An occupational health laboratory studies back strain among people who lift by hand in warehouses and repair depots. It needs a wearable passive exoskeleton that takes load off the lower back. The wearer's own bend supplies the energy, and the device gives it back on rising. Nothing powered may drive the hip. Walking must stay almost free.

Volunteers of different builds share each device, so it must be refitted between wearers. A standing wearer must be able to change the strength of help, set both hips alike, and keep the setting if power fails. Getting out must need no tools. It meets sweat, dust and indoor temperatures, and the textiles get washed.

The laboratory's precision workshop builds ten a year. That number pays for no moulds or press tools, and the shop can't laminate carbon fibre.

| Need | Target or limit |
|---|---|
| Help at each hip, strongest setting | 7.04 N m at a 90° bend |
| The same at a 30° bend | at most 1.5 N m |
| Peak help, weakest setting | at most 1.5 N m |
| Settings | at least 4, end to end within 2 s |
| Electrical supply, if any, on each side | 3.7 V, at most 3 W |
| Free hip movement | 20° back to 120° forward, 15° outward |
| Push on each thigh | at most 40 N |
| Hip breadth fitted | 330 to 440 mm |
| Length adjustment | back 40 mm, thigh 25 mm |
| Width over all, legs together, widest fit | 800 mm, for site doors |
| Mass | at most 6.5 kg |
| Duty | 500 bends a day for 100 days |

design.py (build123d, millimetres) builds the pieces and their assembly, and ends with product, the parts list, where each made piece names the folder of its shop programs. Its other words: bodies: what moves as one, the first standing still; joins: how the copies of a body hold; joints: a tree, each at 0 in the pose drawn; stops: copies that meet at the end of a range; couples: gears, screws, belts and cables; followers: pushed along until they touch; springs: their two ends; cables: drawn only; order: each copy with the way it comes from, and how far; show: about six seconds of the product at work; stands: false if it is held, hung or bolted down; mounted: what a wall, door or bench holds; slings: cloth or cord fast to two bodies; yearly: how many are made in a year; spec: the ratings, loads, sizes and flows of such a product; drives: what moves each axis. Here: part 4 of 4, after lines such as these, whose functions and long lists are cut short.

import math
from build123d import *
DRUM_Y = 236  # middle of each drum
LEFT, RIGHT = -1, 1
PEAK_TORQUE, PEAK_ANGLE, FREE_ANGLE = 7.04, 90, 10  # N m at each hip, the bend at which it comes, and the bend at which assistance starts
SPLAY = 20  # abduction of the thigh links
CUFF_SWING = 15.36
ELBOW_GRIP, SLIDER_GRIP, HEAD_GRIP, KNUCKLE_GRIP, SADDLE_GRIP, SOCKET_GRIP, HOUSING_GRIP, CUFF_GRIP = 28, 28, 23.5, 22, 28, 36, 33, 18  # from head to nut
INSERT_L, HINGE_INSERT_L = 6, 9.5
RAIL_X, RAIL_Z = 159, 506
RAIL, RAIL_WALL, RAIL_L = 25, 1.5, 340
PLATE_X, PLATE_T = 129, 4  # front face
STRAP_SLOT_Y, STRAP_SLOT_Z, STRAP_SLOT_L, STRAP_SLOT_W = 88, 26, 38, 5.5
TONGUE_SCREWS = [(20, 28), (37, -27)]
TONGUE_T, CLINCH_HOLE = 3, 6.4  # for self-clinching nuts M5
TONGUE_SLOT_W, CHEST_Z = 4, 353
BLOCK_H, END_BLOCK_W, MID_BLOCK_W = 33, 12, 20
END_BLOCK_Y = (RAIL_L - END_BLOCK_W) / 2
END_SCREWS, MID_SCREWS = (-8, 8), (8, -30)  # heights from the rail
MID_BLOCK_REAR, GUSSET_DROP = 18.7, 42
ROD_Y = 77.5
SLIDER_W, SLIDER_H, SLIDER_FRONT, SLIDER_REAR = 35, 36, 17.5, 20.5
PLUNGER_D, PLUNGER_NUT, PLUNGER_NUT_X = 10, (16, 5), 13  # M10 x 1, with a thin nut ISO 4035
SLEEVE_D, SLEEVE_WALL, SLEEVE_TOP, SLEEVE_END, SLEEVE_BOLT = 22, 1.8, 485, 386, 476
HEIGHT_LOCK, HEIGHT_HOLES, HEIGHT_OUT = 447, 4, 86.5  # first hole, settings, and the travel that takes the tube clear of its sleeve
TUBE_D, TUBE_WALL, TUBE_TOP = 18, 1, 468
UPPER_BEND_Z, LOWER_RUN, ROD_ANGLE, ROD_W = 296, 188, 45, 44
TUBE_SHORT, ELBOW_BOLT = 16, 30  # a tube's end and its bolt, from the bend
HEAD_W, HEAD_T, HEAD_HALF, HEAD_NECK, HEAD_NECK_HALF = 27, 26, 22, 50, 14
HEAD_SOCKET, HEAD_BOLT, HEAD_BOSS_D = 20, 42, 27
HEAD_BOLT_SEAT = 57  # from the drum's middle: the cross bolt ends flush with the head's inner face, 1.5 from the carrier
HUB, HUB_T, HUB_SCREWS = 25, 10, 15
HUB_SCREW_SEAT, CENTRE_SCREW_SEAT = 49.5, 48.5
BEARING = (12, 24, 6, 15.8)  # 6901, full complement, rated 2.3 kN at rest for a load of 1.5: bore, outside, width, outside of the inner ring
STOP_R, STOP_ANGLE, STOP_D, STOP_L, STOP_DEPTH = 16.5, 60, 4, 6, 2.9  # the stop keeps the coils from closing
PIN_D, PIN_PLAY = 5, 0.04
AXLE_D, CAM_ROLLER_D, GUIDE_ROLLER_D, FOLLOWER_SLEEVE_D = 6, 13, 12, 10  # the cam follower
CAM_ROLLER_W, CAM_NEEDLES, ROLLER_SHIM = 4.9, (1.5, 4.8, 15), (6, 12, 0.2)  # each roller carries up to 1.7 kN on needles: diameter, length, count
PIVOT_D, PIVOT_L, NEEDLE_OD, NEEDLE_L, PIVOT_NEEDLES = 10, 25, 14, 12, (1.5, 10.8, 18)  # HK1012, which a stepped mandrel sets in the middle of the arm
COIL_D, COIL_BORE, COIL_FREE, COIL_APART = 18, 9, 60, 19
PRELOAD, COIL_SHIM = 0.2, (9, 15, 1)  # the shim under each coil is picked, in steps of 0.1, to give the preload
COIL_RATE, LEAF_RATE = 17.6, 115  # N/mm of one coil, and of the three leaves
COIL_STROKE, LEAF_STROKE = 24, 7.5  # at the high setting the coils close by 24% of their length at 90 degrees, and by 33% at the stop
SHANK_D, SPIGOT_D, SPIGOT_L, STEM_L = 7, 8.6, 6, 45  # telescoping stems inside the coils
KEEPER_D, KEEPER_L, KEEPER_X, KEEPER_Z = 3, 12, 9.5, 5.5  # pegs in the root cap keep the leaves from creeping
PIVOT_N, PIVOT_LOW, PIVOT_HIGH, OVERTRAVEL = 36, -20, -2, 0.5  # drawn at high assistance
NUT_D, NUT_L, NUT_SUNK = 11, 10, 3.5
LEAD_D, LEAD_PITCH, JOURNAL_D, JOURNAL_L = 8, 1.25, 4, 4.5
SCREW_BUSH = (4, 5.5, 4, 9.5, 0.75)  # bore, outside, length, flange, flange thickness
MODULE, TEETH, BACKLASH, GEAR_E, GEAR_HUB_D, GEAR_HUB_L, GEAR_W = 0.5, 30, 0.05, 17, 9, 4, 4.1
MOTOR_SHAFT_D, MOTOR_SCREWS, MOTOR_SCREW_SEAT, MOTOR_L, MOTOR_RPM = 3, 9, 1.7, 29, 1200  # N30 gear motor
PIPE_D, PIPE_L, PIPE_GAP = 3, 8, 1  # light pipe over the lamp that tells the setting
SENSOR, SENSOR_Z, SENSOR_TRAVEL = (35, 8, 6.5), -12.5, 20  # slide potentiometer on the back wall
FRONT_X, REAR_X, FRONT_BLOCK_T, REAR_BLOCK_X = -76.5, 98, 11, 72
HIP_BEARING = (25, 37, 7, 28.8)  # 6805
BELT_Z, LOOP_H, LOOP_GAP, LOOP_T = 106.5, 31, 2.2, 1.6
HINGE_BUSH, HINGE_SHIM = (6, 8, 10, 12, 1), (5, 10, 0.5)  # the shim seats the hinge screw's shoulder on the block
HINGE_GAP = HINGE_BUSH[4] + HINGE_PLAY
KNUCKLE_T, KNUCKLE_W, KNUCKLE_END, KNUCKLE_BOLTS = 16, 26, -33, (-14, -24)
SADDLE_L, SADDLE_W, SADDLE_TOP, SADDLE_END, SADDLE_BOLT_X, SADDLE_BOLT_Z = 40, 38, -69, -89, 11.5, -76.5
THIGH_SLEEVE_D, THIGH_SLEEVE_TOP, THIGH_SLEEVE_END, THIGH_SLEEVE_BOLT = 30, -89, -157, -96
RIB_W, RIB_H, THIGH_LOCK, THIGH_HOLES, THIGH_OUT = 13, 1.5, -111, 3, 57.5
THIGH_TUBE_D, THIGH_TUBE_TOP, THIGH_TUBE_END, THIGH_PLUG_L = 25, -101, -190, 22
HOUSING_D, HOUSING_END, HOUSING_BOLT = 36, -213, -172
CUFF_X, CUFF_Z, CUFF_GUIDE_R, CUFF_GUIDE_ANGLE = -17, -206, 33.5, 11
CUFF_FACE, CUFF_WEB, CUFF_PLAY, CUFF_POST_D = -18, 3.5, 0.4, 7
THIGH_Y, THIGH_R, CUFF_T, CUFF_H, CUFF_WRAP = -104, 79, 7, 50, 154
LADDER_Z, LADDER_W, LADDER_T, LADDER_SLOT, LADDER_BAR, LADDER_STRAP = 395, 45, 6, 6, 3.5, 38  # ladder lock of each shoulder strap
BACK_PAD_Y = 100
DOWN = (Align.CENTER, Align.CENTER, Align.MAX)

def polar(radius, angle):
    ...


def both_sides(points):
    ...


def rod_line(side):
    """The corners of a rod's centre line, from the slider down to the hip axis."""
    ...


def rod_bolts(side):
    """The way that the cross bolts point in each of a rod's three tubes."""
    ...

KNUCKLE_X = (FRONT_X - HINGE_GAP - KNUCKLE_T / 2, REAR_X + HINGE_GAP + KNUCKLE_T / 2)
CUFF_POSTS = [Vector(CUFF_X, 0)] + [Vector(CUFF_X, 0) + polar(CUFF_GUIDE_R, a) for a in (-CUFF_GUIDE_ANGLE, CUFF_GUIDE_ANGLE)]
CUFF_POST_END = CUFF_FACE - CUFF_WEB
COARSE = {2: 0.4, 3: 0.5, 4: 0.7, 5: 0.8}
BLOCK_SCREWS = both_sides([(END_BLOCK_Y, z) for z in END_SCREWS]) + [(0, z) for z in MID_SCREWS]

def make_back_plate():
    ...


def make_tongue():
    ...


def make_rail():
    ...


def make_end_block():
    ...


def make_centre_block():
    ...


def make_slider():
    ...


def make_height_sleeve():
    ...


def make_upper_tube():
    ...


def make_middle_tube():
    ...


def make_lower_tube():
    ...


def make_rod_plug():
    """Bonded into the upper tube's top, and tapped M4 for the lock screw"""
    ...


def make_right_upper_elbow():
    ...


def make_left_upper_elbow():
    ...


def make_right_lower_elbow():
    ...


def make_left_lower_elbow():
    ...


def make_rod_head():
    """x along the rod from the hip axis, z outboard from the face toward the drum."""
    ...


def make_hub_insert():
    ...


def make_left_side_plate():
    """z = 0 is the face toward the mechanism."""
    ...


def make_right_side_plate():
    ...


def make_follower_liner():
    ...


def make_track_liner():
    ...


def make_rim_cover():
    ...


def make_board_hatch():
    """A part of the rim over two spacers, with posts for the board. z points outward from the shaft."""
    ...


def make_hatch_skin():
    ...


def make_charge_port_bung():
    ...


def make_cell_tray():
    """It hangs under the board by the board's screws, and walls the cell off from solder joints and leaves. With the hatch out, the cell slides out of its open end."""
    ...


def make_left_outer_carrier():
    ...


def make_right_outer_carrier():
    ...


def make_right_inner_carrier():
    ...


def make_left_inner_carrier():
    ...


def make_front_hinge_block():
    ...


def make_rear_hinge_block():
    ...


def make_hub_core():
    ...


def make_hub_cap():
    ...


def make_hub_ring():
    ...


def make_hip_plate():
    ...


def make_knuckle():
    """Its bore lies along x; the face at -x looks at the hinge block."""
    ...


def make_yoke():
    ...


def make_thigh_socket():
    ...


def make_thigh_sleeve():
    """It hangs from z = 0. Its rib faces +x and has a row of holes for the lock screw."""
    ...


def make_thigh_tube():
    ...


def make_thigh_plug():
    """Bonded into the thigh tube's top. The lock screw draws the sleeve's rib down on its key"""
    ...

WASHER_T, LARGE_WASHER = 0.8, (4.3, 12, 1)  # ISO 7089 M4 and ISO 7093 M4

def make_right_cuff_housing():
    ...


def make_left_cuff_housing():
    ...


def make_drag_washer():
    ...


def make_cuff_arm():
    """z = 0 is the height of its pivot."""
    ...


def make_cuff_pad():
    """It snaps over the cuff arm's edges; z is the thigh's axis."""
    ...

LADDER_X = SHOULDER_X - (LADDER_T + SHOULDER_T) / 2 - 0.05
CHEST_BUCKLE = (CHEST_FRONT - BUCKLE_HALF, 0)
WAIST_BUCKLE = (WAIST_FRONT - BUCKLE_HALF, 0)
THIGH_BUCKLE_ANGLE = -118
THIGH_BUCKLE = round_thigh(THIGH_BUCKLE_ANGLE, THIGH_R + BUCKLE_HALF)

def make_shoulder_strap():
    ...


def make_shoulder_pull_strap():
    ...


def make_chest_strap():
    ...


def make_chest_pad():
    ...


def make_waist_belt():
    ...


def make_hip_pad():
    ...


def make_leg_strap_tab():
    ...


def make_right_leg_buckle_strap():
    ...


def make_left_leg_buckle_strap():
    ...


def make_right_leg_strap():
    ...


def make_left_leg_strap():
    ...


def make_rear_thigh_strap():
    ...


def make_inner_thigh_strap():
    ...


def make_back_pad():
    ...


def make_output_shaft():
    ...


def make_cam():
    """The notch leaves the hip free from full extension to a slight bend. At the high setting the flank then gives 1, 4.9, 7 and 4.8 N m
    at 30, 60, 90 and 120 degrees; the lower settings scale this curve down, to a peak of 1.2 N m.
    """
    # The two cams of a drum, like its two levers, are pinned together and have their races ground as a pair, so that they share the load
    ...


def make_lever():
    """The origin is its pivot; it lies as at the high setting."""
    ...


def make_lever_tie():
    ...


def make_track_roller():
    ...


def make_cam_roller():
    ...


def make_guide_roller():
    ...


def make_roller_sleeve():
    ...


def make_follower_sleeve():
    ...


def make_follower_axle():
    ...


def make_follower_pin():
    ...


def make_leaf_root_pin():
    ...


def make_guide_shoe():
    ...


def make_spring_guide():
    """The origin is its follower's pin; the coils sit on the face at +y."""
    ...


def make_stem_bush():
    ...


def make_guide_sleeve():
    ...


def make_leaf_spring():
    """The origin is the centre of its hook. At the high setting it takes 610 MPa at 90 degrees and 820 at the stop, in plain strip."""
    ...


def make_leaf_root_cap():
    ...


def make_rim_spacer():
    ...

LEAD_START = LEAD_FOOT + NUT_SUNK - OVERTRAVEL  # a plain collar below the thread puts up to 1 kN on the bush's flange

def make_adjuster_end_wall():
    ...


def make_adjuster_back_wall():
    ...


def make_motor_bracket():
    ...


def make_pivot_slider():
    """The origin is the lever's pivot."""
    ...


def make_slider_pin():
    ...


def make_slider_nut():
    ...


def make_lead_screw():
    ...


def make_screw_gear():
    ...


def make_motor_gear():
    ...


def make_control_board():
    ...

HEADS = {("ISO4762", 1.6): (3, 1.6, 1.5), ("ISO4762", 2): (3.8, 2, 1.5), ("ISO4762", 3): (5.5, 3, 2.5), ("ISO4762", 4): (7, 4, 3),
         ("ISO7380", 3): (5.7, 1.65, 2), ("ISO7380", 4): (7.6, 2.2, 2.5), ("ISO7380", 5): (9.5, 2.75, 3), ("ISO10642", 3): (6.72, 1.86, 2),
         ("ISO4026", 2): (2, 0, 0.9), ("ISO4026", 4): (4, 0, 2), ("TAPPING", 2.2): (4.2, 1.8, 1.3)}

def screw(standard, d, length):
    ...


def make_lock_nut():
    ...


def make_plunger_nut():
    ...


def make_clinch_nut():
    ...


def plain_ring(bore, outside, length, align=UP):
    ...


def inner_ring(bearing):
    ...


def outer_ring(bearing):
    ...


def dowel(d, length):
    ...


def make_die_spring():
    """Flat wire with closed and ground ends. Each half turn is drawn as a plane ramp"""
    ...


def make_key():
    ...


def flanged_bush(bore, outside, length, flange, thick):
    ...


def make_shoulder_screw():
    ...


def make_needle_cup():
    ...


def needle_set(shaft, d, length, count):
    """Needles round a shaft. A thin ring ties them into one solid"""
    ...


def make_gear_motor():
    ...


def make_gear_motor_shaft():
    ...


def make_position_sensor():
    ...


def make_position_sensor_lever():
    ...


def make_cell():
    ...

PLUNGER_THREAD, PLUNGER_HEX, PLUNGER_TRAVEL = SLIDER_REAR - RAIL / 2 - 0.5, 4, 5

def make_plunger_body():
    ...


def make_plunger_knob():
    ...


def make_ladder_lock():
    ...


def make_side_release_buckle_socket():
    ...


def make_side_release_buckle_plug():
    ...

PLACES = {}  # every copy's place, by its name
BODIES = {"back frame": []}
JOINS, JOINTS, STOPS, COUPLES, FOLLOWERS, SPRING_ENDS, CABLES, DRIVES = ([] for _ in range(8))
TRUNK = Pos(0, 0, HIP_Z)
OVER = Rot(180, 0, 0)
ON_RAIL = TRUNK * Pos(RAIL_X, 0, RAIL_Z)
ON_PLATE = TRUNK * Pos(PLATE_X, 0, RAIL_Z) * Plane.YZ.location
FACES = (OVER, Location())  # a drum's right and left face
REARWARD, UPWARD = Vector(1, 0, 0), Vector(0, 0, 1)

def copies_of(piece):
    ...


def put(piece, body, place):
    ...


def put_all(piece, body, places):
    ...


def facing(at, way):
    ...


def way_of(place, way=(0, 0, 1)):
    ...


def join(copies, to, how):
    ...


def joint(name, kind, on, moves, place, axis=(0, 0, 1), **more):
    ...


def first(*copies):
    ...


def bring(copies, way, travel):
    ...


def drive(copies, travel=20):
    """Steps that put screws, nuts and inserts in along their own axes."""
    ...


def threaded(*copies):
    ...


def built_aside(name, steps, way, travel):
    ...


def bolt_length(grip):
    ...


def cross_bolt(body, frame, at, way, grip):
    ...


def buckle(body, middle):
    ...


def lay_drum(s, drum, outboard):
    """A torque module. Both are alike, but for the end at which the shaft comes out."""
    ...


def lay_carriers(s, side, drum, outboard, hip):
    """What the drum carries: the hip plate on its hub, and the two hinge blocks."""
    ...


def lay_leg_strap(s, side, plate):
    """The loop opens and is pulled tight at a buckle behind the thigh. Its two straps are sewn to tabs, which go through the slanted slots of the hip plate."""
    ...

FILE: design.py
def lay_thigh(s, side, hip):
    """Yoke, telescopic thigh link and cuff."""
    link, shank, cuff, lock = (f"{s} {body}" for body in ("yoke", "thigh tube", "cuff", "thigh lock"))
    swung = hip * Rot(side * SPLAY, 0, 0)
    handed = swung * Rot(0, 0, 90 - side * 90)
    ribbed = handed * Rot(0, 0, 90)
    on_cuff = swung * Pos(0, 0, CUFF_Z) * Rot(90 - side * 90, 0, 0)
    up, out = way_of(swung), way_of(handed, (0, 1, 0))
    yoke, steps, hinge_pins = put("Yoke", link, swung), [], []
    for x, face_x, way in zip(KNUCKLE_X, (FRONT_X, REAR_X), (-1, 1)):
        knuckle = put("Knuckle", link, swung * Pos(x, 0, 0) * Rot(0, 0, 90 - way * 90))
        bush = put("Hinge bush", link, swung * facing((face_x + way * HINGE_GAP, 0, 0), (-way, 0, 0)))
        hinge_pins.append(put("Hinge screw, thread lock", f"{s} drum", hip * facing((face_x, 0, 0), (way, 0, 0))))
        join(bush, knuckle, "press")  # it comes oversize, and is drawn as fitted
        steps += built_aside(f"{knuckle} unit", first(knuckle) + drive(bush, 12), up, 30)
        steps += [step for z in KNUCKLE_BOLTS for step in cross_bolt(link, swung, (x, 0, z), (0, side, 0), KNUCKLE_GRIP)]
    socket, thigh_sleeve = put("Thigh socket", link, handed), put("Thigh sleeve", link, ribbed * Pos(0, 0, THIGH_SLEEVE_TOP))
    steps += bring(socket, -up, 25) + [step for x in (-1, 1) for step in cross_bolt(link, handed, (x * SADDLE_BOLT_X, 0, SADDLE_BOLT_Z), (0, 1, 0), SADDLE_GRIP)]
    steps += bring(thigh_sleeve, -up, 45) + cross_bolt(link, handed, (0, 0, THIGH_SLEEVE_BOLT), (1, 0, 0), SOCKET_GRIP)
    thigh_tube, plug = put("Thigh tube", shank, ribbed * Pos(0, 0, THIGH_TUBE_END)), put("Thigh plug", shank, ribbed * Pos(0, 0, THIGH_TUBE_TOP))
    on_lock = ribbed * facing((0, 0, THIGH_LOCK), (1, 0, 0))
    lock_screw = put("Button screw M4x12", lock, on_lock * Pos(0, 0, THIGH_SLEEVE_D / 2 + RIB_H))
    housing = put(f"{s.capitalize()} cuff housing", shank, swung)
    posts = [on_cuff * facing((p.X, CUFF_POST_END, p.Y), (0, -1, 0)) for p in CUFF_POSTS]
    washers = put_all("Large washer M4", shank, posts)
    drag = put("Drag washer", shank, on_cuff * facing((CUFF_X, CUFF_FACE, 0), (0, 1, 0)))
    arm, pad = put("Cuff arm", cuff, on_cuff), put("Cuff pad", cuff, on_cuff * Pos(0, THIGH_Y, 0))
    straps = [put("Rear thigh strap", cuff, on_cuff), put("Inner thigh strap", cuff, on_cuff)]
    halves = buckle(cuff, on_cuff * Plane(THIGH_BUCKLE, x_dir=polar(1, THIGH_BUCKLE_ANGLE), z_dir=polar(1, THIGH_BUCKLE_ANGLE + 90)).location)
    join([plug, housing], thigh_tube, "glue")
    join(thigh_sleeve, socket, "glue")
    join(pad, arm, "snap")
    for strap, half in zip(straps, halves):
        join(strap, arm, "tie")  # a sewn eye through the slot
        join(strap, half, "sew")  # at the buckle's plug it is only threaded, so that it can be pulled tight
    # The wearer's thigh holds the link. It has no stop: the range is a hip's, and off the wearer it swings on until it meets the frame
    joint(f"{s} abduction", "hinge", f"{s} drum", link, hip, (side, 0, 0), range=[-20 - SPLAY, 45 - SPLAY], holds_by="load")
    joint(f"{s} thigh length", "slide", link, shank, swung * Pos(0, 0, THIGH_SLEEVE_END), (0, 0, -1), range=[0, THIGH_OUT],
          after={lock: LOCK_OUT}, comes_out=True, holds_by=[lock_screw, thigh_sleeve])  # it locks in three holes over the first 30 mm
    joint(lock, "screw", shank, lock, PLACES[lock_screw], pitch=COARSE[4], range=[0, LOCK_OUT], comes_out=True)
    joint(f"{s} cuff", "hinge", shank, cuff, posts[0], range=[-CUFF_SWING / 2, CUFF_SWING / 2], holds_by=[drag, arm])
    STOPS.extend({"joint": f"{s} cuff", "at": end * CUFF_SWING / 2, "between": [arm, housing]} for end in (-1, 1))
    cuff_steps = [*first(thigh_tube), *bring(plug, up, 30), *bring(housing, -up, 40),
                  *cross_bolt(shank, swung, (0, 0, HOUSING_BOLT), (1, 0, 0), HOUSING_GRIP), *bring(drag, -out, 10), *bring(arm, -out, 10), *drive(washers, 10),
                  *(step for post in posts for step in cross_bolt(shank, post, (0, 0, LARGE_WASHER[2] - CUFF_GRIP / 2), (0, 0, 1), CUFF_GRIP)), *bring(pad, REARWARD, 25)]
    steps = first(yoke) + steps + built_aside(f"{s} cuff unit", cuff_steps, -up, 65) + drive(lock_screw, 16)
    return built_aside(f"{s} thigh link", steps, -up, 100) + drive(hinge_pins, 30), bring(halves, REARWARD, 20) + threaded(*straps)


LOCK_OUT = 18 * 360  # turns a lock screw right out


def lay_rod(s, side, outboard):
    """The slider on the rail, and the bent rod from it down to the hip."""
    carriage, rod, lock, knob = (f"{s} {body}" for body in ("slider", "rod", "height lock", "plunger"))
    line, bolts, hand = rod_line(side), rod_bolts(side), s.capitalize()
    upright = TRUNK * Pos(RAIL_X, side * ROD_Y, 0)
    slider = put("Slider", carriage, upright * Pos(0, 0, RAIL_Z))
    on_plunger = upright * facing((SLIDER_REAR, 0, RAIL_Z), REARWARD)
    plunger = [put("Index plunger body", carriage, on_plunger), put("Index plunger knob", knob, on_plunger)]
    height_sleeve = put("Height sleeve", carriage, upright * Pos(0, 0, SLEEVE_END))
    nut = put("Plunger nut", carriage, PLACES[slider] * Plane.YZ.offset(PLUNGER_NUT_X).location)
    slider_steps = [*first(slider), {"put": [nut], "path": [[-RAIL / 2, 0, 0], [0, SLIDER_W, 0]]}, *bring(height_sleeve, -UPWARD, 55),
                    *cross_bolt(carriage, upright, (0, 0, SLEEVE_BOLT), (0, -1, 0), SLIDER_GRIP)]
    slant, down = (line[2] - line[1]).normalized(), (line[3] - line[2]).normalized()
    upper = put("Upper tube", rod, upright * Pos(0, 0, UPPER_BEND_Z + TUBE_SHORT))
    middle = put("Middle tube", rod, TRUNK * Plane(line[1] + slant * TUBE_SHORT, x_dir=bolts[1].cross(slant), z_dir=slant).location)
    lower = put("Lower tube", rod, TRUNK * Plane(line[3] - down * HEAD_SOCKET, x_dir=bolts[2].cross(down), z_dir=-down).location)
    elbows = [put(f"{hand} upper elbow", rod, TRUNK * Pos(line[1])), put(f"{hand} lower elbow", rod, TRUNK * Pos(line[2]))]
    plug = put("Rod plug", rod, upright * Pos(0, 0, TUBE_TOP))
    on_lock = upright * facing((0, 0, HEIGHT_LOCK), REARWARD)
    lock_screw = put("Button screw M4x12", lock, on_lock * Pos(0, 0, SLEEVE_D / 2))
    on_head = outboard * Rot(0, 0, -side * ROD_ANGLE)
    head, hub = put("Rod head", rod, on_head * Pos(0, 0, HEAD_W)), put("Hub insert", rod, outboard * Pos(0, 0, HEAD_W))
    hub_screws = put_all("Screw M3x20", rod, [on_head * hole * Pos(0, 0, HUB_SCREW_SEAT) for hole in GridLocations(HUB_SCREWS, HUB_SCREWS, 2, 2)])
    washer = put("Washer M4", rod, outboard * Pos(0, 0, CENTRE_SCREW_SEAT))
    centre_screw = put("Shaft screw M4x20", rod, outboard * Pos(0, 0, CENTRE_SCREW_SEAT + WASHER_T))
    join(plug, upper, "glue")
    for tubes, socket in ((height_sleeve, slider), ([upper, middle], elbows[0]), ([middle, lower], elbows[1]), (lower, head)):
        join(tubes, socket, "glue")  # epoxy fills the sockets' play, and the cross bolts back it up
    inmost = MID_BLOCK_W / 2 + SLIDER_GRIP / 2 + (bolt_length(SLIDER_GRIP) - SLIDER_GRIP if side == LEFT else HEADS["ISO4762", 4][1]) - ROD_Y  # the cross bolt meets the centre block
    outmost = END_BLOCK_Y - (END_BLOCK_W + SLIDER_W) / 2 - ROD_Y
    joint(f"{s} width", "slide", "back frame", carriage, PLACES[slider], (0, side, 0), range=[inmost, outmost], after={knob: PLUNGER_TRAVEL}, holds_by=[plunger[1], "Rail-1"])
    joint(knob, "slide", carriage, knob, on_plunger, range=[0, PLUNGER_TRAVEL])
    joint(f"{s} height", "slide", carriage, rod, upright * Pos(0, 0, SLEEVE_END), (0, 0, -1), range=[0, HEIGHT_OUT],
          after={lock: LOCK_OUT}, comes_out=True, holds_by=[lock_screw, height_sleeve])  # it locks in four holes over the first 45 mm
    joint(lock, "screw", rod, lock, PLACES[lock_screw], pitch=COARSE[4], range=[0, LOCK_OUT], comes_out=True)

    def bolt(k, way, tube_number):
        return cross_bolt(rod, TRUNK, line[k] + way * ELBOW_BOLT, bolts[tube_number], ELBOW_GRIP)

    rod_steps = [*first(upper), *bring(plug, UPWARD, 35), *bring(elbows[0], -UPWARD, 40), *bolt(1, UPWARD, 0),
                 *bring(middle, slant, 45), *bolt(1, slant, 1), *bring(elbows[1], slant, 45), *bolt(2, -slant, 1), *bring(lower, down, 45), *bolt(2, down, 2),
                 *built_aside(f"{s} head unit", first(head) + bring(hub, -way_of(outboard), 15) + drive(hub_screws, 28), down, 40),
                 *cross_bolt(rod, on_head, (HEAD_BOLT, 0, HEAD_BOLT_SEAT - HEAD_GRIP / 2), (0, 0, 1), HEAD_GRIP)]
    return (built_aside(f"{s} slider unit", slider_steps, Vector(0, side, 0), 115) + bring(plunger, REARWARD, 20),
            built_aside(f"{s} rod unit", rod_steps, -UPWARD, 90) + drive(lock_screw, 16), drive(washer, 10) + drive(centre_screw, 28))


def lay_out():
    """Places every copy, and gives the order of assembly."""
    frame = "back frame"
    plate, tongue = put("Back plate", frame, ON_PLATE), put("Tongue", frame, ON_PLATE * Pos(0, 0, -TONGUE_T))
    rail, centre = put("Rail", frame, ON_RAIL), put("Centre block", frame, ON_RAIL)
    centre_inserts = put_all("Insert M4", frame, [ON_PLATE * Pos(0, z, PLATE_T) * OVER for z in MID_SCREWS] + [ON_RAIL * facing((MID_BLOCK_REAR, 0, 0), REARWARD)])
    rail_screw = put("Set screw M4x8", frame, ON_RAIL * facing((MID_BLOCK_REAR, 0, 0), REARWARD))
    block_screws = put_all("Button screw M4x12", frame, [ON_PLATE * Pos(y, z, 0 if y else -TONGUE_T) * OVER for y, z in BLOCK_SCREWS])
    washers = put_all("Washer M5", frame, [ON_PLATE * Pos(y, z, PLATE_T) for y, z in both_sides(TONGUE_SCREWS)])
    tongue_screws = put_all("Button screw M5x10", frame, [PLACES[name] * Pos(0, 0, 1) for name in washers])
    nuts = put_all("Clinch nut", frame, [ON_PLATE * Pos(y, z, -TONGUE_T) * OVER for y, z in both_sides(TONGUE_SCREWS)])
    back_pads = put_all("Back pad", frame, [ON_PLATE * Pos(side * BACK_PAD_Y, 0, 0) * OVER for side in (LEFT, RIGHT)])
    join(centre_inserts, centre, "press")  # knurled and set with heat
    join(nuts, tongue, "press")
    join(back_pads, plate, "glue")  # they cling to self-adhesive hook tape
    across = Plane((0, 0, 0), x_dir=(0, 1, 0), z_dir=(-1, 0, 0)).location
    chest_buckle = buckle(frame, TRUNK * Pos(*CHEST_BUCKLE, CHEST_Z) * across)
    rail_steps = first(rail) + built_aside("centre block unit", first(centre) + drive(centre_inserts, 10), Vector(0, 1, 0), 190) + drive(rail_screw, 12)
    limb_steps, soft_steps, hip_plates, hip_pads = [], [], [], []
    for k, (s, side) in enumerate((("left", LEFT), ("right", RIGHT))):
        hip = TRUNK * Pos(0, side * DRUM_Y, 0)
        drum = hip * Plane.XZ.location
        outboard = drum * FACES[1 - k]
        end_block = put("End block", frame, ON_RAIL * Pos(0, side * END_BLOCK_Y, 0))
        inserts = put_all("Insert M4", frame, [ON_PLATE * Pos(side * END_BLOCK_Y, z, PLATE_T) * OVER for z in END_SCREWS])
        join(inserts, end_block, "press")  # knurled and set with heat
        slider_steps, rod_steps, head_steps = lay_rod(s, side, outboard)
        drum_steps = lay_drum(s, drum, outboard)
        carrier_steps, hip_plate, hip_pad = lay_carriers(s, side, drum, outboard, hip)
        thigh_steps, strap_steps = lay_thigh(s, side, hip)
        on_chest = TRUNK * Pos(0, 0, CHEST_Z) * Rot(90 - side * 90, 0, 0)
        strap, pad = put("Chest strap", frame, on_chest), put("Chest pad", frame, on_chest)
        shoulder = put("Shoulder strap", frame, TRUNK * Pos(0, side * STRAP_SLOT_Y, 0) * Plane.XZ.location)
        pull = put("Shoulder pull strap", frame, PLACES[shoulder])
        ladder = put("Ladder lock", frame, TRUNK * Pos(LADDER_X, side * STRAP_SLOT_Y, LADDER_Z) * Plane.YZ.location)
        join([shoulder, pull], ladder, "sew")  # the pull strap is only threaded, so that it can be pulled tight
        join([chest_buckle[k], pad, pull], strap, "sew")  # in both halves of the buckle it is only threaded, so that it can be pulled tight
        join(strap, tongue, "tie")  # a sewn eye through the outer slot
        join(shoulder, plate, "sew")  # it is sewn to itself, as an eye through the slot
        rail_steps += slider_steps + built_aside(f"{s} end block unit", first(end_block) + drive(inserts, 10), Vector(0, side, 0), 20)
        limb_steps += rod_steps + built_aside(f"{s} hip unit", drum_steps + carrier_steps + thigh_steps, Vector(0, -side, 0), 30) + head_steps
        soft_steps += bring(ladder, -REARWARD, 20) + threaded(strap, pad, shoulder, pull) + strap_steps + lay_leg_strap(s, side, hip_plate)
        hip_plates.append(hip_plate)
        hip_pads.append(hip_pad)
    belt = put("Waist belt", "left hip plate", TRUNK * Pos(0, 0, BELT_Z))
    waist_buckle = buckle("left hip plate", TRUNK * Pos(*WAIST_BUCKLE, BELT_Z) * across)
    join([hip_plates[0], *waist_buckle], belt, "sew")  # sewn at the socket only: it slides in both hip plates' loops and in the plug
    return [*first(plate), *built_aside("tongue unit", first(tongue) + drive(nuts, 8), -REARWARD, 10), *drive(washers, 8), *drive(tongue_screws, 14),
            *built_aside("rail unit", rail_steps, REARWARD, 20),
            *drive(block_screws, 16), *drive(back_pads, 10), *limb_steps, *bring(chest_buckle, -REARWARD, 20), *soft_steps,
            *bring(waist_buckle, -REARWARD, 20), *threaded(belt, *hip_pads)]


def copies(piece, shape):
    return [PLACES[name] * shape for name in copies_of(piece)]


ORDER = lay_out()

if __name__ == "__main__":
    assembly = Compound(children=[
        *copies("Back plate", make_back_plate()),  # Back plate
        *copies("Tongue", make_tongue()),  # Tongue
        *copies("Rail", make_rail()),  # Rail
        *copies("End block", make_end_block()),  # End block
        *copies("Centre block", make_centre_block()),  # Centre block
        *copies("Slider", make_slider()),  # Slider
        *copies("Height sleeve", make_height_sleeve()),  # Height sleeve
        *copies("Upper tube", make_upper_tube()),  # Upper tube
        *copies("Middle tube", make_middle_tube()),  # Middle tube
        *copies("Lower tube", make_lower_tube()),  # Lower tube
        *copies("Rod plug", make_rod_plug()),  # Rod plug
        *copies("Left upper elbow", make_left_upper_elbow()),  # Left upper elbow
        *copies("Right upper elbow", make_right_upper_elbow()),  # Right upper elbow
        *copies("Left lower elbow", make_left_lower_elbow()),  # Left lower elbow
        *copies("Right lower elbow", make_right_lower_elbow()),  # Right lower elbow
        *copies("Rod head", make_rod_head()),  # Rod head
        *copies("Hub insert", make_hub_insert()),  # Hub insert
        *copies("Left side plate", make_left_side_plate()),  # Left side plate
        *copies("Right side plate", make_right_side_plate()),  # Right side plate
        *copies("Follower liner", make_follower_liner()),  # Follower liner
        *copies("Track liner", make_track_liner()),  # Track liner
        *copies("Rim spacer", make_rim_spacer()),  # Rim spacer
        *copies("Rim cover", make_rim_cover()),  # Rim cover
        *copies("Board hatch", make_board_hatch()),  # Board hatch
        *copies("Hatch skin", make_hatch_skin()),  # Hatch skin
        *copies("Charge port bung", make_charge_port_bung()),  # Charge port bung
        *copies("Cell tray", make_cell_tray()),  # Cell tray
        *copies("Output shaft", make_output_shaft()),  # Output shaft
        *copies("Cam", make_cam()),  # Cam
        *copies("Lever", make_lever()),  # Lever
        *copies("Lever tie", make_lever_tie()),  # Lever tie
        *copies("Track roller", make_track_roller()),  # Track roller
        *copies("Cam roller", make_cam_roller()),  # Cam roller
        *copies("Guide roller", make_guide_roller()),  # Guide roller
        *copies("Roller sleeve", make_roller_sleeve()),  # Roller sleeve
        *copies("Follower sleeve", make_follower_sleeve()),  # Follower sleeve
        *copies("Guide shoe", make_guide_shoe()),  # Guide shoe
        *copies("Spring guide", make_spring_guide()),  # Spring guide
        *copies("Stem bush", make_stem_bush()),  # Stem bush
        *copies("Guide sleeve", make_guide_sleeve()),  # Guide sleeve
        *copies("Leaf spring", make_leaf_spring()),  # Leaf spring
        *copies("Leaf root cap", make_leaf_root_cap()),  # Leaf root cap
        *copies("Adjuster end wall", make_adjuster_end_wall()),  # Adjuster end wall
        *copies("Adjuster back wall", make_adjuster_back_wall()),  # Adjuster back wall
        *copies("Motor bracket", make_motor_bracket()),  # Motor bracket
        *copies("Pivot slider", make_pivot_slider()),  # Pivot slider
        *copies("Slider pin", make_slider_pin()),  # Slider pin
        *copies("Slider nut", make_slider_nut()),  # Slider nut
        *copies("Lead screw", make_lead_screw()),  # Lead screw
        *copies("Screw gear", make_screw_gear()),  # Screw gear
        *copies("Motor gear", make_motor_gear()),  # Motor gear
        *copies("Control board", make_control_board()),  # Control board
        *copies("Left outer carrier", make_left_outer_carrier()),  # Left outer carrier
        *copies("Right outer carrier", make_right_outer_carrier()),  # Right outer carrier
        *copies("Left inner carrier", make_left_inner_carrier()),  # Left inner carrier
        *copies("Right inner carrier", make_right_inner_carrier()),  # Right inner carrier
        *copies("Front hinge block", make_front_hinge_block()),  # Front hinge block
        *copies("Rear hinge block", make_rear_hinge_block()),  # Rear hinge block
        *copies("Hub core", make_hub_core()),  # Hub core
        *copies("Hub cap", make_hub_cap()),  # Hub cap
        *copies("Hub ring", make_hub_ring()),  # Hub ring
        *copies("Hip plate", make_hip_plate()),  # Hip plate
        *copies("Knuckle", make_knuckle()),  # Knuckle
        *copies("Yoke", make_yoke()),  # Yoke
        *copies("Thigh socket", make_thigh_socket()),  # Thigh socket
        *copies("Thigh sleeve", make_thigh_sleeve()),  # Thigh sleeve
        *copies("Thigh tube", make_thigh_tube()),  # Thigh tube
        *copies("Thigh plug", make_thigh_plug()),  # Thigh plug
        *copies("Left cuff housing", make_left_cuff_housing()),  # Left cuff housing
        *copies("Right cuff housing", make_right_cuff_housing()),  # Right cuff housing
        *copies("Drag washer", make_drag_washer()),  # Drag washer
        *copies("Cuff arm", make_cuff_arm()),  # Cuff arm
        *copies("Cuff pad", make_cuff_pad()),  # Cuff pad
        *copies("Shoulder strap", make_shoulder_strap()),  # Shoulder strap
        *copies("Shoulder pull strap", make_shoulder_pull_strap()),  # Shoulder pull strap
        *copies("Chest strap", make_chest_strap()),  # Chest strap
        *copies("Chest pad", make_chest_pad()),  # Chest pad
        *copies("Waist belt", make_waist_belt()),  # Waist belt
        *copies("Hip pad", make_hip_pad()),  # Hip pad
        *copies("Leg strap tab", make_leg_strap_tab()),  # Leg strap tab
        *copies("Left leg buckle strap", make_left_leg_buckle_strap()),  # Left leg buckle strap
        *copies("Right leg buckle strap", make_right_leg_buckle_strap()),  # Right leg buckle strap
        *copies("Left leg strap", make_left_leg_strap()),  # Left leg strap
        *copies("Right leg strap", make_right_leg_strap()),  # Right leg strap
        *copies("Rear thigh strap", make_rear_thigh_strap()),  # Rear thigh strap
        *copies("Inner thigh strap", make_inner_thigh_strap()),  # Inner thigh strap
        *copies("Back pad", make_back_pad()),  # Back pad
        *copies("Gear motor", make_gear_motor()),  # Gear motor
        *copies("Gear motor shaft", make_gear_motor_shaft()),  # Gear motor shaft
        *copies("Position sensor", make_position_sensor()),  # Position sensor
        *copies("Position sensor lever", make_position_sensor_lever()),  # Position sensor lever
        *copies("Cell", make_cell()),  # Cell
        *copies("Light pipe", dowel(PIPE_D, PIPE_L)),  # Light pipe
        *copies("Die spring", make_die_spring()),  # Die spring
        *copies("Coil shim", plain_ring(*COIL_SHIM)),  # Coil shim
        *copies("Roller shim", plain_ring(*ROLLER_SHIM)),  # Roller shim
        *copies("Hinge shim", plain_ring(*HINGE_SHIM)),  # Hinge shim
        *copies("Shaft bearing inner ring", inner_ring(BEARING)),  # Shaft bearing inner ring
        *copies("Shaft bearing outer ring", outer_ring(BEARING)),  # Shaft bearing outer ring
        *copies("Hip bearing inner ring", inner_ring(HIP_BEARING)),  # Hip bearing inner ring
        *copies("Hip bearing outer ring", outer_ring(HIP_BEARING)),  # Hip bearing outer ring
        *copies("Needle bearing cup", make_needle_cup()),  # Needle bearing cup
        *copies("Needle bearing needles", needle_set(PIVOT_D, *PIVOT_NEEDLES)),  # Needle bearing needles
        *copies("Cam roller needles", needle_set(AXLE_D, *CAM_NEEDLES)),  # Cam roller needles
        *copies("Follower pin", make_follower_pin()),  # Follower pin
        *copies("Follower axle", make_follower_axle()),  # Follower axle
        *copies("Leaf root pin", make_leaf_root_pin()),  # Leaf root pin
        *copies("Leaf peg", dowel(KEEPER_D, KEEPER_L)),  # Leaf peg
        *copies("Guide stem", dowel(PIN_D, STEM_L)),  # Guide stem
        *copies("Pivot pin", dowel(PIVOT_D, PIVOT_L)),  # Pivot pin
        *copies("Stop pin", dowel(STOP_D, STOP_L)),  # Stop pin
        *copies("Key", make_key()),  # Key
        *copies("Screw bush", flanged_bush(*SCREW_BUSH)),  # Screw bush
        *copies("Hinge bush", flanged_bush(*HINGE_BUSH)),  # Hinge bush
        *copies("Hinge screw, thread lock", make_shoulder_screw()),  # Hinge screw, thread lock
        *copies("Index plunger body", make_plunger_body()),  # Index plunger body
        *copies("Index plunger knob", make_plunger_knob()),  # Index plunger knob
        *copies("Buckle socket", make_side_release_buckle_socket()),  # Buckle socket
        *copies("Buckle plug", make_side_release_buckle_plug()),  # Buckle plug
        *copies("Ladder lock", make_ladder_lock()),  # Ladder lock
        *copies("Bolt M4x25", screw("ISO4762", 4, 25)),  # Bolt M4x25
        *copies("Bolt M4x30", screw("ISO4762", 4, 30)),  # Bolt M4x30
        *copies("Bolt M4x35", screw("ISO4762", 4, 35)),  # Bolt M4x35
        *copies("Bolt M4x40", screw("ISO4762", 4, 40)),  # Bolt M4x40
        *copies("Bolt M4x45", screw("ISO4762", 4, 45)),  # Bolt M4x45
        *copies("Shaft screw M4x20", screw("ISO4762", 4, 20)),  # Shaft screw M4x20
        *copies("Screw M3x20", screw("ISO4762", 3, 20)),  # Screw M3x20
        *copies("Screw M2x6", screw("ISO4762", 2, 6)),  # Screw M2x6
        *copies("Screw M1.6x3", screw("ISO4762", 1.6, 3)),  # Screw M1.6x3
        *copies("Button screw M3x10", screw("ISO7380", 3, 10)),  # Button screw M3x10
        *copies("Button screw M4x12", screw("ISO7380", 4, 12)),  # Button screw M4x12
        *copies("Button screw M5x10", screw("ISO7380", 5, 10)),  # Button screw M5x10
        *copies("Countersunk screw M3x8", screw("ISO10642", 3, 8)),  # Countersunk screw M3x8
        *copies("Countersunk screw M3x12", screw("ISO10642", 3, 12)),  # Countersunk screw M3x12
        *copies("Set screw M2x3", screw("ISO4026", 2, 3)),  # Set screw M2x3
        *copies("Set screw M4x8", screw("ISO4026", 4, 8)),  # Set screw M4x8
        *copies("Board screw", screw("TAPPING", 2.2, 9.5)),  # Board screw
        *copies("Lock nut", make_lock_nut()),  # Lock nut
        *copies("Washer M4", plain_ring(4.3, 9, WASHER_T)),  # Washer M4
        *copies("Large washer M4", plain_ring(*LARGE_WASHER)),  # Large washer M4
        *copies("Plunger nut", make_plunger_nut()),  # Plunger nut
        *copies("Clinch nut", make_clinch_nut()),  # Clinch nut
        *copies("Washer M5", plain_ring(5.3, 10, 1)),  # Washer M5
        *copies("Insert M3", plain_ring(3, 4, INSERT_L, DOWN)),  # Insert M3
        *copies("Insert M4", plain_ring(4, 5, INSERT_L, DOWN)),  # Insert M4
        *copies("Insert M5", plain_ring(5, 6, HINGE_INSERT_L, DOWN)),  # Insert M5
    ])


# ======================================================================= Product
def made(folder, material, finish, **more):
    return {"folder": folder, "material": material, "finish": finish, **more}

def unit(name, material, finish, grams, **more):
    return {"bought": name, "material": material, "finish": finish, "grams": grams, **more}


def hardened_pin(d, length, grams):
    return unit(f"hardened dowel pin {d} m6 x {length}, steel, ISO 8734", "hardened steel, 60 HRC", "ground steel", grams)


def shim_ring(bore, outside, thick, grams):
    return unit(f"shim ring {bore} x {outside} x {thick}, hardened steel", "spring steel", "bright steel", grams)


def thread(male, d, pitch, start, end, x=0):
    return {"male": male, "d": d, "pitch": pitch, "from": [x, 0, start], "to": [x, 0, end]}


def on_both(moves):
    return {f"{s} {name}": value for s in ("left", "right") for name, value in moves.items()}


NYLON, LAMINATE, BRASS, TOOL_STEEL, STAINLESS = "PA12", "phenolic laminate", "brass C360", "tool steel O1", "stainless steel 303"
ALLOY, STRONG_ALLOY = "aluminium 6061-T6", "aluminium 7075-T6"
TUBING = STRONG_ALLOY
RUBBER, DARK_RUBBER = "rubber CR", "#3c3d3f rubber"
CARBON, CARBON_TUBE, CLOTH = "#101010 plastic", "black anodised", "black fabric"
BLACK, DARK, PALE, WHITE = "#161616 plastic", "#3c3d3f plastic", "#d6d6d2 plastic", "#efefea plastic"
MOTOR = f"micro metal gear motor N30, 3.7 V, 1 W, {MOTOR_RPM} rpm, 32 N mm and 1.6 A at stall, suppressed, with leads"
POTENTIOMETER = f"slide potentiometer for position sensing, 10k linear, {SENSOR_TRAVEL} mm travel, 0.25 N, with leads"
SHAFT_BEARING = "full-complement ball bearing 6901 2RS for pivots, 12 x 24 x 6, static rating 2.3 kN"
PLUNGER = "index plunger M10x1, short thread, pin 5, travel 5, no rest position"
NEEDLE_BEARING = "drawn cup needle bearing HK1012, 10 x 14 x 12"
BUCKLE = "side-release buckle 25 mm, dual adjust, acetal, black"
BUSH_PLASTIC = "filled pa6 with solid lubricant"

product = {
    "name": "Quasi-passive hip exoskeleton for lifting",
    "yearly": 10,  # a laboratory's prototype
    "pieces": {
        "Back plate": made("back_plate", LAMINATE, CARBON),
        "Tongue": made("tongue", STRONG_ALLOY, "aluminium"),
        "Rail": made("rail", ALLOY, CARBON_TUBE),
        "End block": made("end_block", NYLON, DARK),
        "Centre block": made("centre_block", NYLON, DARK),
        "Slider": made("slider", NYLON, DARK),
        "Height sleeve": made("height_sleeve", TUBING, CARBON_TUBE),
        "Upper tube": made("upper_tube", TUBING, CARBON_TUBE),
        "Middle tube": made("middle_tube", TUBING, CARBON_TUBE),
        "Lower tube": made("lower_tube", TUBING, CARBON_TUBE),
        "Rod plug": made("rod_plug", ALLOY, "aluminium"),
        "Left upper elbow": made("left_upper_elbow", NYLON, PALE),
        "Right upper elbow": made("right_upper_elbow", NYLON, PALE),
        "Left lower elbow": made("left_lower_elbow", NYLON, PALE),
        "Right lower elbow": made("right_lower_elbow", NYLON, PALE),
        "Rod head": made("rod_head", NYLON, DARK),
        "Hub insert": made("hub_insert", STRONG_ALLOY, "aluminium"),
        "Left side plate": made("left_side_plate", STRONG_ALLOY, "aluminium"),
        "Right side plate": made("right_side_plate", STRONG_ALLOY, "aluminium"),
        "Follower liner": made("follower_liner", TOOL_STEEL, "blackened steel"),
        "Track liner": made("track_liner", TOOL_STEEL, "blackened steel"),
        "Rim spacer": made("rim_spacer", ALLOY, "aluminium"),
        "Rim cover": made("rim_cover", NYLON, DARK),
        "Board hatch": made("board_hatch", NYLON, DARK),
        "Hatch skin": made("hatch_skin", RUBBER, DARK_RUBBER),
        "Charge port bung": made("charge_port_bung", RUBBER, DARK_RUBBER),
        "Cell tray": made("cell_tray", NYLON, DARK),
        "Output shaft": made("output_shaft", "alloy steel 42CrMo4", "blackened steel"),
        "Cam": made("cam", TOOL_STEEL, "blackened steel"),
        "Lever": made("lever", TOOL_STEEL, "blackened steel"),
        "Lever tie": made("lever_tie", STAINLESS, "stainless steel"),
        "Track roller": made("track_roller", "bearing steel 100Cr6", "steel"),
        "Cam roller": made("cam_roller", "bearing steel 100Cr6", "steel"),
        "Guide roller": made("guide_roller", "bearing steel 100Cr6", "steel"),
        "Follower axle": made("follower_axle", "bearing steel 100Cr6", "steel"),
        "Follower pin": made("follower_pin", "bearing steel 100Cr6", "steel"),
        "Leaf root pin": made("leaf_root_pin", "bearing steel 100Cr6", "steel"),
        "Roller sleeve": made("roller_sleeve", BRASS, "brass"),
        "Follower sleeve": made("follower_sleeve", BRASS, "brass"),
        "Guide shoe": made("guide_shoe", "acetal (POM)", WHITE),
        "Spring guide": made("spring_guide", STRONG_ALLOY, "aluminium"),
        "Stem bush": made("stem_bush", BRASS, "brass"),
        "Guide sleeve": made("guide_sleeve", BRASS, "brass"),
        "Leaf spring": made("leaf_spring", "spring steel", "blackened steel"),
        "Leaf root cap": made("leaf_root_cap", STRONG_ALLOY, "aluminium"),
        "Adjuster end wall": made("adjuster_end_wall", ALLOY, "aluminium"),
        "Adjuster back wall": made("adjuster_back_wall", ALLOY, "aluminium"),
        "Motor bracket": made("motor_bracket", ALLOY, "aluminium"),
        "Pivot slider": made("pivot_slider", STRONG_ALLOY, "aluminium"),
        "Slider pin": made("slider_pin", "bearing steel 100Cr6", "steel"),
        "Slider nut": made("slider_nut", BRASS, "brass", threads=[thread(False, LEAD_D, LEAD_PITCH, 0, NUT_L)]),
        "Lead screw": made("lead_screw", STAINLESS, "stainless steel", threads=[thread(True, LEAD_D, LEAD_PITCH, LEAD_START, GEAR_E)]),
        "Screw gear": made("screw_gear", BRASS, "brass"),
        "Motor gear": made("motor_gear", BRASS, "brass"),
        "Control board": made("control_board", "FR4", "green"),
        "Left outer carrier": made("left_outer_carrier", LAMINATE, DARK),
        "Right outer carrier": made("right_outer_carrier", LAMINATE, DARK),
        "Left inner carrier": made("left_inner_carrier", LAMINATE, DARK),
        "Right inner carrier": made("right_inner_carrier", LAMINATE, DARK),
        "Front hinge block": made("front_hinge_block", NYLON, DARK),
        "Rear hinge block": made("rear_hinge_block", NYLON, DARK),
        "Hub core": made("hub_core", ALLOY, "aluminium"),
        "Hub cap": made("hub_cap", ALLOY, CARBON_TUBE),
        "Hub ring": made("hub_ring", ALLOY, "aluminium"),
        "Hip plate": made("hip_plate", NYLON, DARK),
        "Knuckle": made("knuckle", NYLON, DARK),
        "Yoke": made("yoke", NYLON, BLACK),
        "Thigh socket": made("thigh_socket", NYLON, WHITE),
        "Thigh sleeve": made("thigh_sleeve", NYLON, DARK),
        "Thigh tube": made("thigh_tube", TUBING, CARBON_TUBE),
        "Thigh plug": made("thigh_plug", STRONG_ALLOY, "aluminium"),
        "Left cuff housing": made("left_cuff_housing", NYLON, BLACK),
        "Right cuff housing": made("right_cuff_housing", NYLON, BLACK),
        "Drag washer": made("drag_washer", "felt", "grey felt"),
        "Cuff arm": made("cuff_arm", NYLON, WHITE),
        "Cuff pad": made("cuff_pad", NYLON, BLACK),
        "Shoulder strap": made("shoulder_strap", "fabric", CLOTH),
        "Shoulder pull strap": made("shoulder_pull_strap", "fabric", CLOTH),
        "Chest strap": made("chest_strap", "fabric", CLOTH),
        "Chest pad": made("chest_pad", "fabric", CLOTH),
        "Waist belt": made("waist_belt", "fabric", CLOTH),
        "Hip pad": made("hip_pad", "fabric", CLOTH),
        "Leg strap tab": made("leg_strap_tab", "fabric", CLOTH),
        "Left leg buckle strap": made("left_leg_buckle_strap", "fabric", CLOTH),
        "Right leg buckle strap": made("right_leg_buckle_strap", "fabric", CLOTH),
        "Left leg strap": made("left_leg_strap", "fabric", CLOTH),
        "Right leg strap": made("right_leg_strap", "fabric", CLOTH),
        "Rear thigh strap": made("rear_thigh_strap", "fabric", CLOTH),
        "Inner thigh strap": made("inner_thigh_strap", "fabric", CLOTH),
        "Back pad": made("back_pad", "fabric", CLOTH),
        "Gear motor": unit(MOTOR, "steel", "zinc steel", 11.5, threads=[thread(False, 1.6, 0.35, 0, -1.5, x * MOTOR_SCREWS / 2) for x in (-1, 1)]),
        "Gear motor shaft": unit(MOTOR, "steel", "steel", 1.5),
        "Position sensor": unit(POTENTIOMETER, "phenolic track in a steel case", "zinc steel", 3.6),
        "Position sensor lever": unit(POTENTIOMETER, "pom", BLACK, 0.1),
        "Cell": unit("lithium polymer pouch cell 602025, 3.7 V, 0.25 Ah, 10 C, with protection board and 10k thermistor, three leads to a JST PH plug", "foil pouch, lithium polymer", "silver foil", 6),
        "Light pipe": unit(f"light pipe {PIPE_D} x {PIPE_L}, round, clear", "PC", "clear", 0.07),
        "Die spring": unit(f"die spring, light load, {COIL_D} x {COIL_BORE}, free length {COIL_FREE}, {COIL_RATE} N/mm, {COIL_STROKE} mm stroke", "spring steel", "blue paint", 39),
        "Coil shim": shim_ring(*COIL_SHIM, 0.89),
        "Roller shim": shim_ring(*ROLLER_SHIM, 0.13),
        "Hinge shim": shim_ring(*HINGE_SHIM, 0.23),
        "Shaft bearing inner ring": unit(SHAFT_BEARING, "bearing steel 100Cr6", "bright steel", 3.5),
        "Shaft bearing outer ring": unit(SHAFT_BEARING, "bearing steel 100Cr6", "bright steel", 8),
        "Hip bearing inner ring": {"bought": "BEARING 6805"},
        "Hip bearing outer ring": {"bought": "BEARING 6805"},
        "Needle bearing cup": unit(NEEDLE_BEARING, "case-hardened sheet steel", "bright steel", 2.64),
        "Needle bearing needles": unit(NEEDLE_BEARING, "bearing steel 100Cr6 needles in a steel cage", "bright steel", 2.16),
        "Cam roller needles": unit("set of 15 needle rollers 1.5 x 4.8, full complement", "bearing steel 100Cr6", "bright steel", 1),
        "Leaf peg": hardened_pin(KEEPER_D, KEEPER_L, 0.66),
        "Guide stem": hardened_pin(PIN_D, STEM_L, 6.9),
        "Pivot pin": hardened_pin(PIVOT_D, PIVOT_L, 15.3),
        "Stop pin": hardened_pin(STOP_D, STOP_L, 0.6),
        "Key": unit("parallel key DIN6885 A 3 x 3 x 10, steel C45", "steel C45", "steel", 0.7),
        "Screw bush": unit("flanged plain bush 4 x 5.5 x 4, flange 9.5, plastic", BUSH_PLASTIC, "dark grey plastic", 0.12),
        "Hinge bush": unit("flanged plain bush 6 x 8 x 10, flange 12, plastic", BUSH_PLASTIC, "dark grey plastic", 0.41),
        "Hinge screw, thread lock": unit("shoulder screw 6 x 12, M5, ISO 7379, 12.9", "alloy steel 12.9", "steel", 6.4, threads=[thread(True, 5, 0.8, -2.4, -9.5)]),
        "Index plunger body": unit(PLUNGER, "steel", "blackened steel", 6, threads=[thread(True, PLUNGER_D, 1, -1, -PLUNGER_THREAD)]),
        "Index plunger knob": unit(PLUNGER, "steel pin, blackened, with a pa6 knob", DARK, 7),
        "Buckle socket": unit(BUCKLE, "pom", BLACK, 4.6),
        "Buckle plug": unit(BUCKLE, "pom", BLACK, 2.8),
        "Ladder lock": unit(f"ladder lock buckle {LADDER_STRAP} mm, acetal, black", "pom", BLACK, 6),
        "Bolt M4x25": {"bought": "ISO4762 M4x25", "finish": "zinc steel"},
        "Bolt M4x30": {"bought": "ISO4762 M4x30", "finish": "zinc steel"},
        "Bolt M4x35": {"bought": "ISO4762 M4x35", "finish": "zinc steel"},
        "Bolt M4x40": {"bought": "ISO4762 M4x40", "finish": "zinc steel"},
        "Bolt M4x45": {"bought": "ISO4762 M4x45", "finish": "zinc steel"},
        "Shaft screw M4x20": {"bought": "ISO4762 M4x20", "finish": "zinc steel"},
        "Screw M3x20": {"bought": "ISO4762 M3x20", "finish": "zinc steel"},
        "Screw M2x6": {"bought": "ISO4762 M2x6", "finish": "zinc steel"},
        "Screw M1.6x3": {"bought": "ISO4762 M1.6x3", "finish": "zinc steel"},
        "Button screw M3x10": {"bought": "ISO7380 M3x10", "finish": "zinc steel"},
        "Button screw M4x12": {"bought": "ISO7380 M4x12", "finish": "zinc steel"},
        "Button screw M5x10": {"bought": "ISO7380 M5x10", "finish": "zinc steel"},
        "Countersunk screw M3x8": {"bought": "ISO10642 M3x8", "finish": "zinc steel"},
        "Countersunk screw M3x12": {"bought": "ISO10642 M3x12", "finish": "zinc steel"},
        "Set screw M2x3": {"bought": "ISO4026 M2x3", "finish": "zinc steel"},
        "Set screw M4x8": {"bought": "ISO4026 M4x8", "finish": "zinc steel"},
        "Board screw": {"bought": "TAPPING 2.2x9.5", "finish": "zinc steel"},
        "Lock nut": {"bought": "ISO10511 M4"},
        "Washer M4": {"bought": "ISO7089 M4"},
        "Large washer M4": unit("large or penny washer ISO7093 M4, 12 x 1, zinc steel", "mild steel", "zinc steel", 0.77),
        "Plunger nut": {"bought": "ISO4035 M10x1"},
        "Clinch nut": {"bought": "CLINCH M5"},
        "Washer M5": {"bought": "ISO7089 M5"},
        "Insert M3": {"bought": "INSERT M3x6"},
        "Insert M4": {"bought": "INSERT M4x6"},
        "Insert M5": {"bought": "INSERT M5x9.5"},
    },
    "bodies": BODIES,
    "joins": JOINS,
    "joints": JOINTS,
    "stops": STOPS,
    "couples": COUPLES,
    "followers": FOLLOWERS,
    "springs": SPRING_ENDS,
    "slings": [["Waist belt-1", "left hip plate", "right hip plate"]],  # it runs through their loops
    "drives": DRIVES,
    # Each drum has its own electrics, and no lead crosses a joint.
    # VBAT: 3.7 V from the protected cell through its red and black leads, J1 (2 A) and a resettable fuse; 0.42 A while the pivot moves, 0.67 A as it starts or stalls.
    # VBUS: 5 V, 0.1 A from the charge port J3 to the charger U2, which reads the cell's thermistor through the yellow lead.
    # Motor: driver U3 (4 A peak), through J2 (2 A) and a red and a white lead. R5 sets U3 to chop at 0.67 A, so a stalled motor takes 1 W whatever U1 does.
    # The pivot's position sensor: fed and read by U1, through J4 and the grey three-core lead.
    # Buttons SW1 and SW2 (more, less assistance): inputs of U1. Both together stop the motor, and so does U1's watchdog after 2 s.
    # A press moves the pivot by one of five even steps, and a long one to the end. The lamp D1 blinks the step's number, so that both hips can be set alike.
    # U1 brakes by the sensor, half a millimetre short of the track's ends. The screw locks itself, so there is no holding brake.
    # The pivot is set while the wearer stands upright. If he stoops or sits the slider can't follow: U1 cuts the motor within 0.12 s, and the lamp flickers.
    "cables": CABLES,
    "order": ORDER,  # machine screws without a lock nut go in with medium thread lock
    "show": [
        {"move": on_both({"abduction": 6 - SPLAY}), "seconds": 0.7},
        {"move": on_both({"hip": 100, "hip plate": -100, "cuff": CUFF_SWING / 2}), "seconds": 1.4},
        {"move": on_both({"hip": 0, "hip plate": 0, "cuff": -CUFF_SWING / 2}), "seconds": 1.2},
        {"move": on_both({"pivot": PIVOT_LOW - PIVOT_HIGH}), "seconds": 0.9},
        {"move": on_both({"hip": 75, "hip plate": -75, "abduction": 0, "cuff": 0}), "seconds": 1},
        {"move": on_both({"hip": 0, "hip plate": 0}), "seconds": 1},
    ],
    "stands": False,
    "mounted": ["Back plate-1"],  # nothing is bolted down: the wearer carries it by harness and belt
    "spec": {"grams": 5000, "volts": 3.7, "watts": 3,
             "loads": [{"on": "Cuff pad-1", "newtons": round(PEAK_TORQUE * 1000 / -CUFF_Z), "way": [-1, 0, 0]}, {"joint": "left hip", "newton_metres": PEAK_TORQUE}]},
}
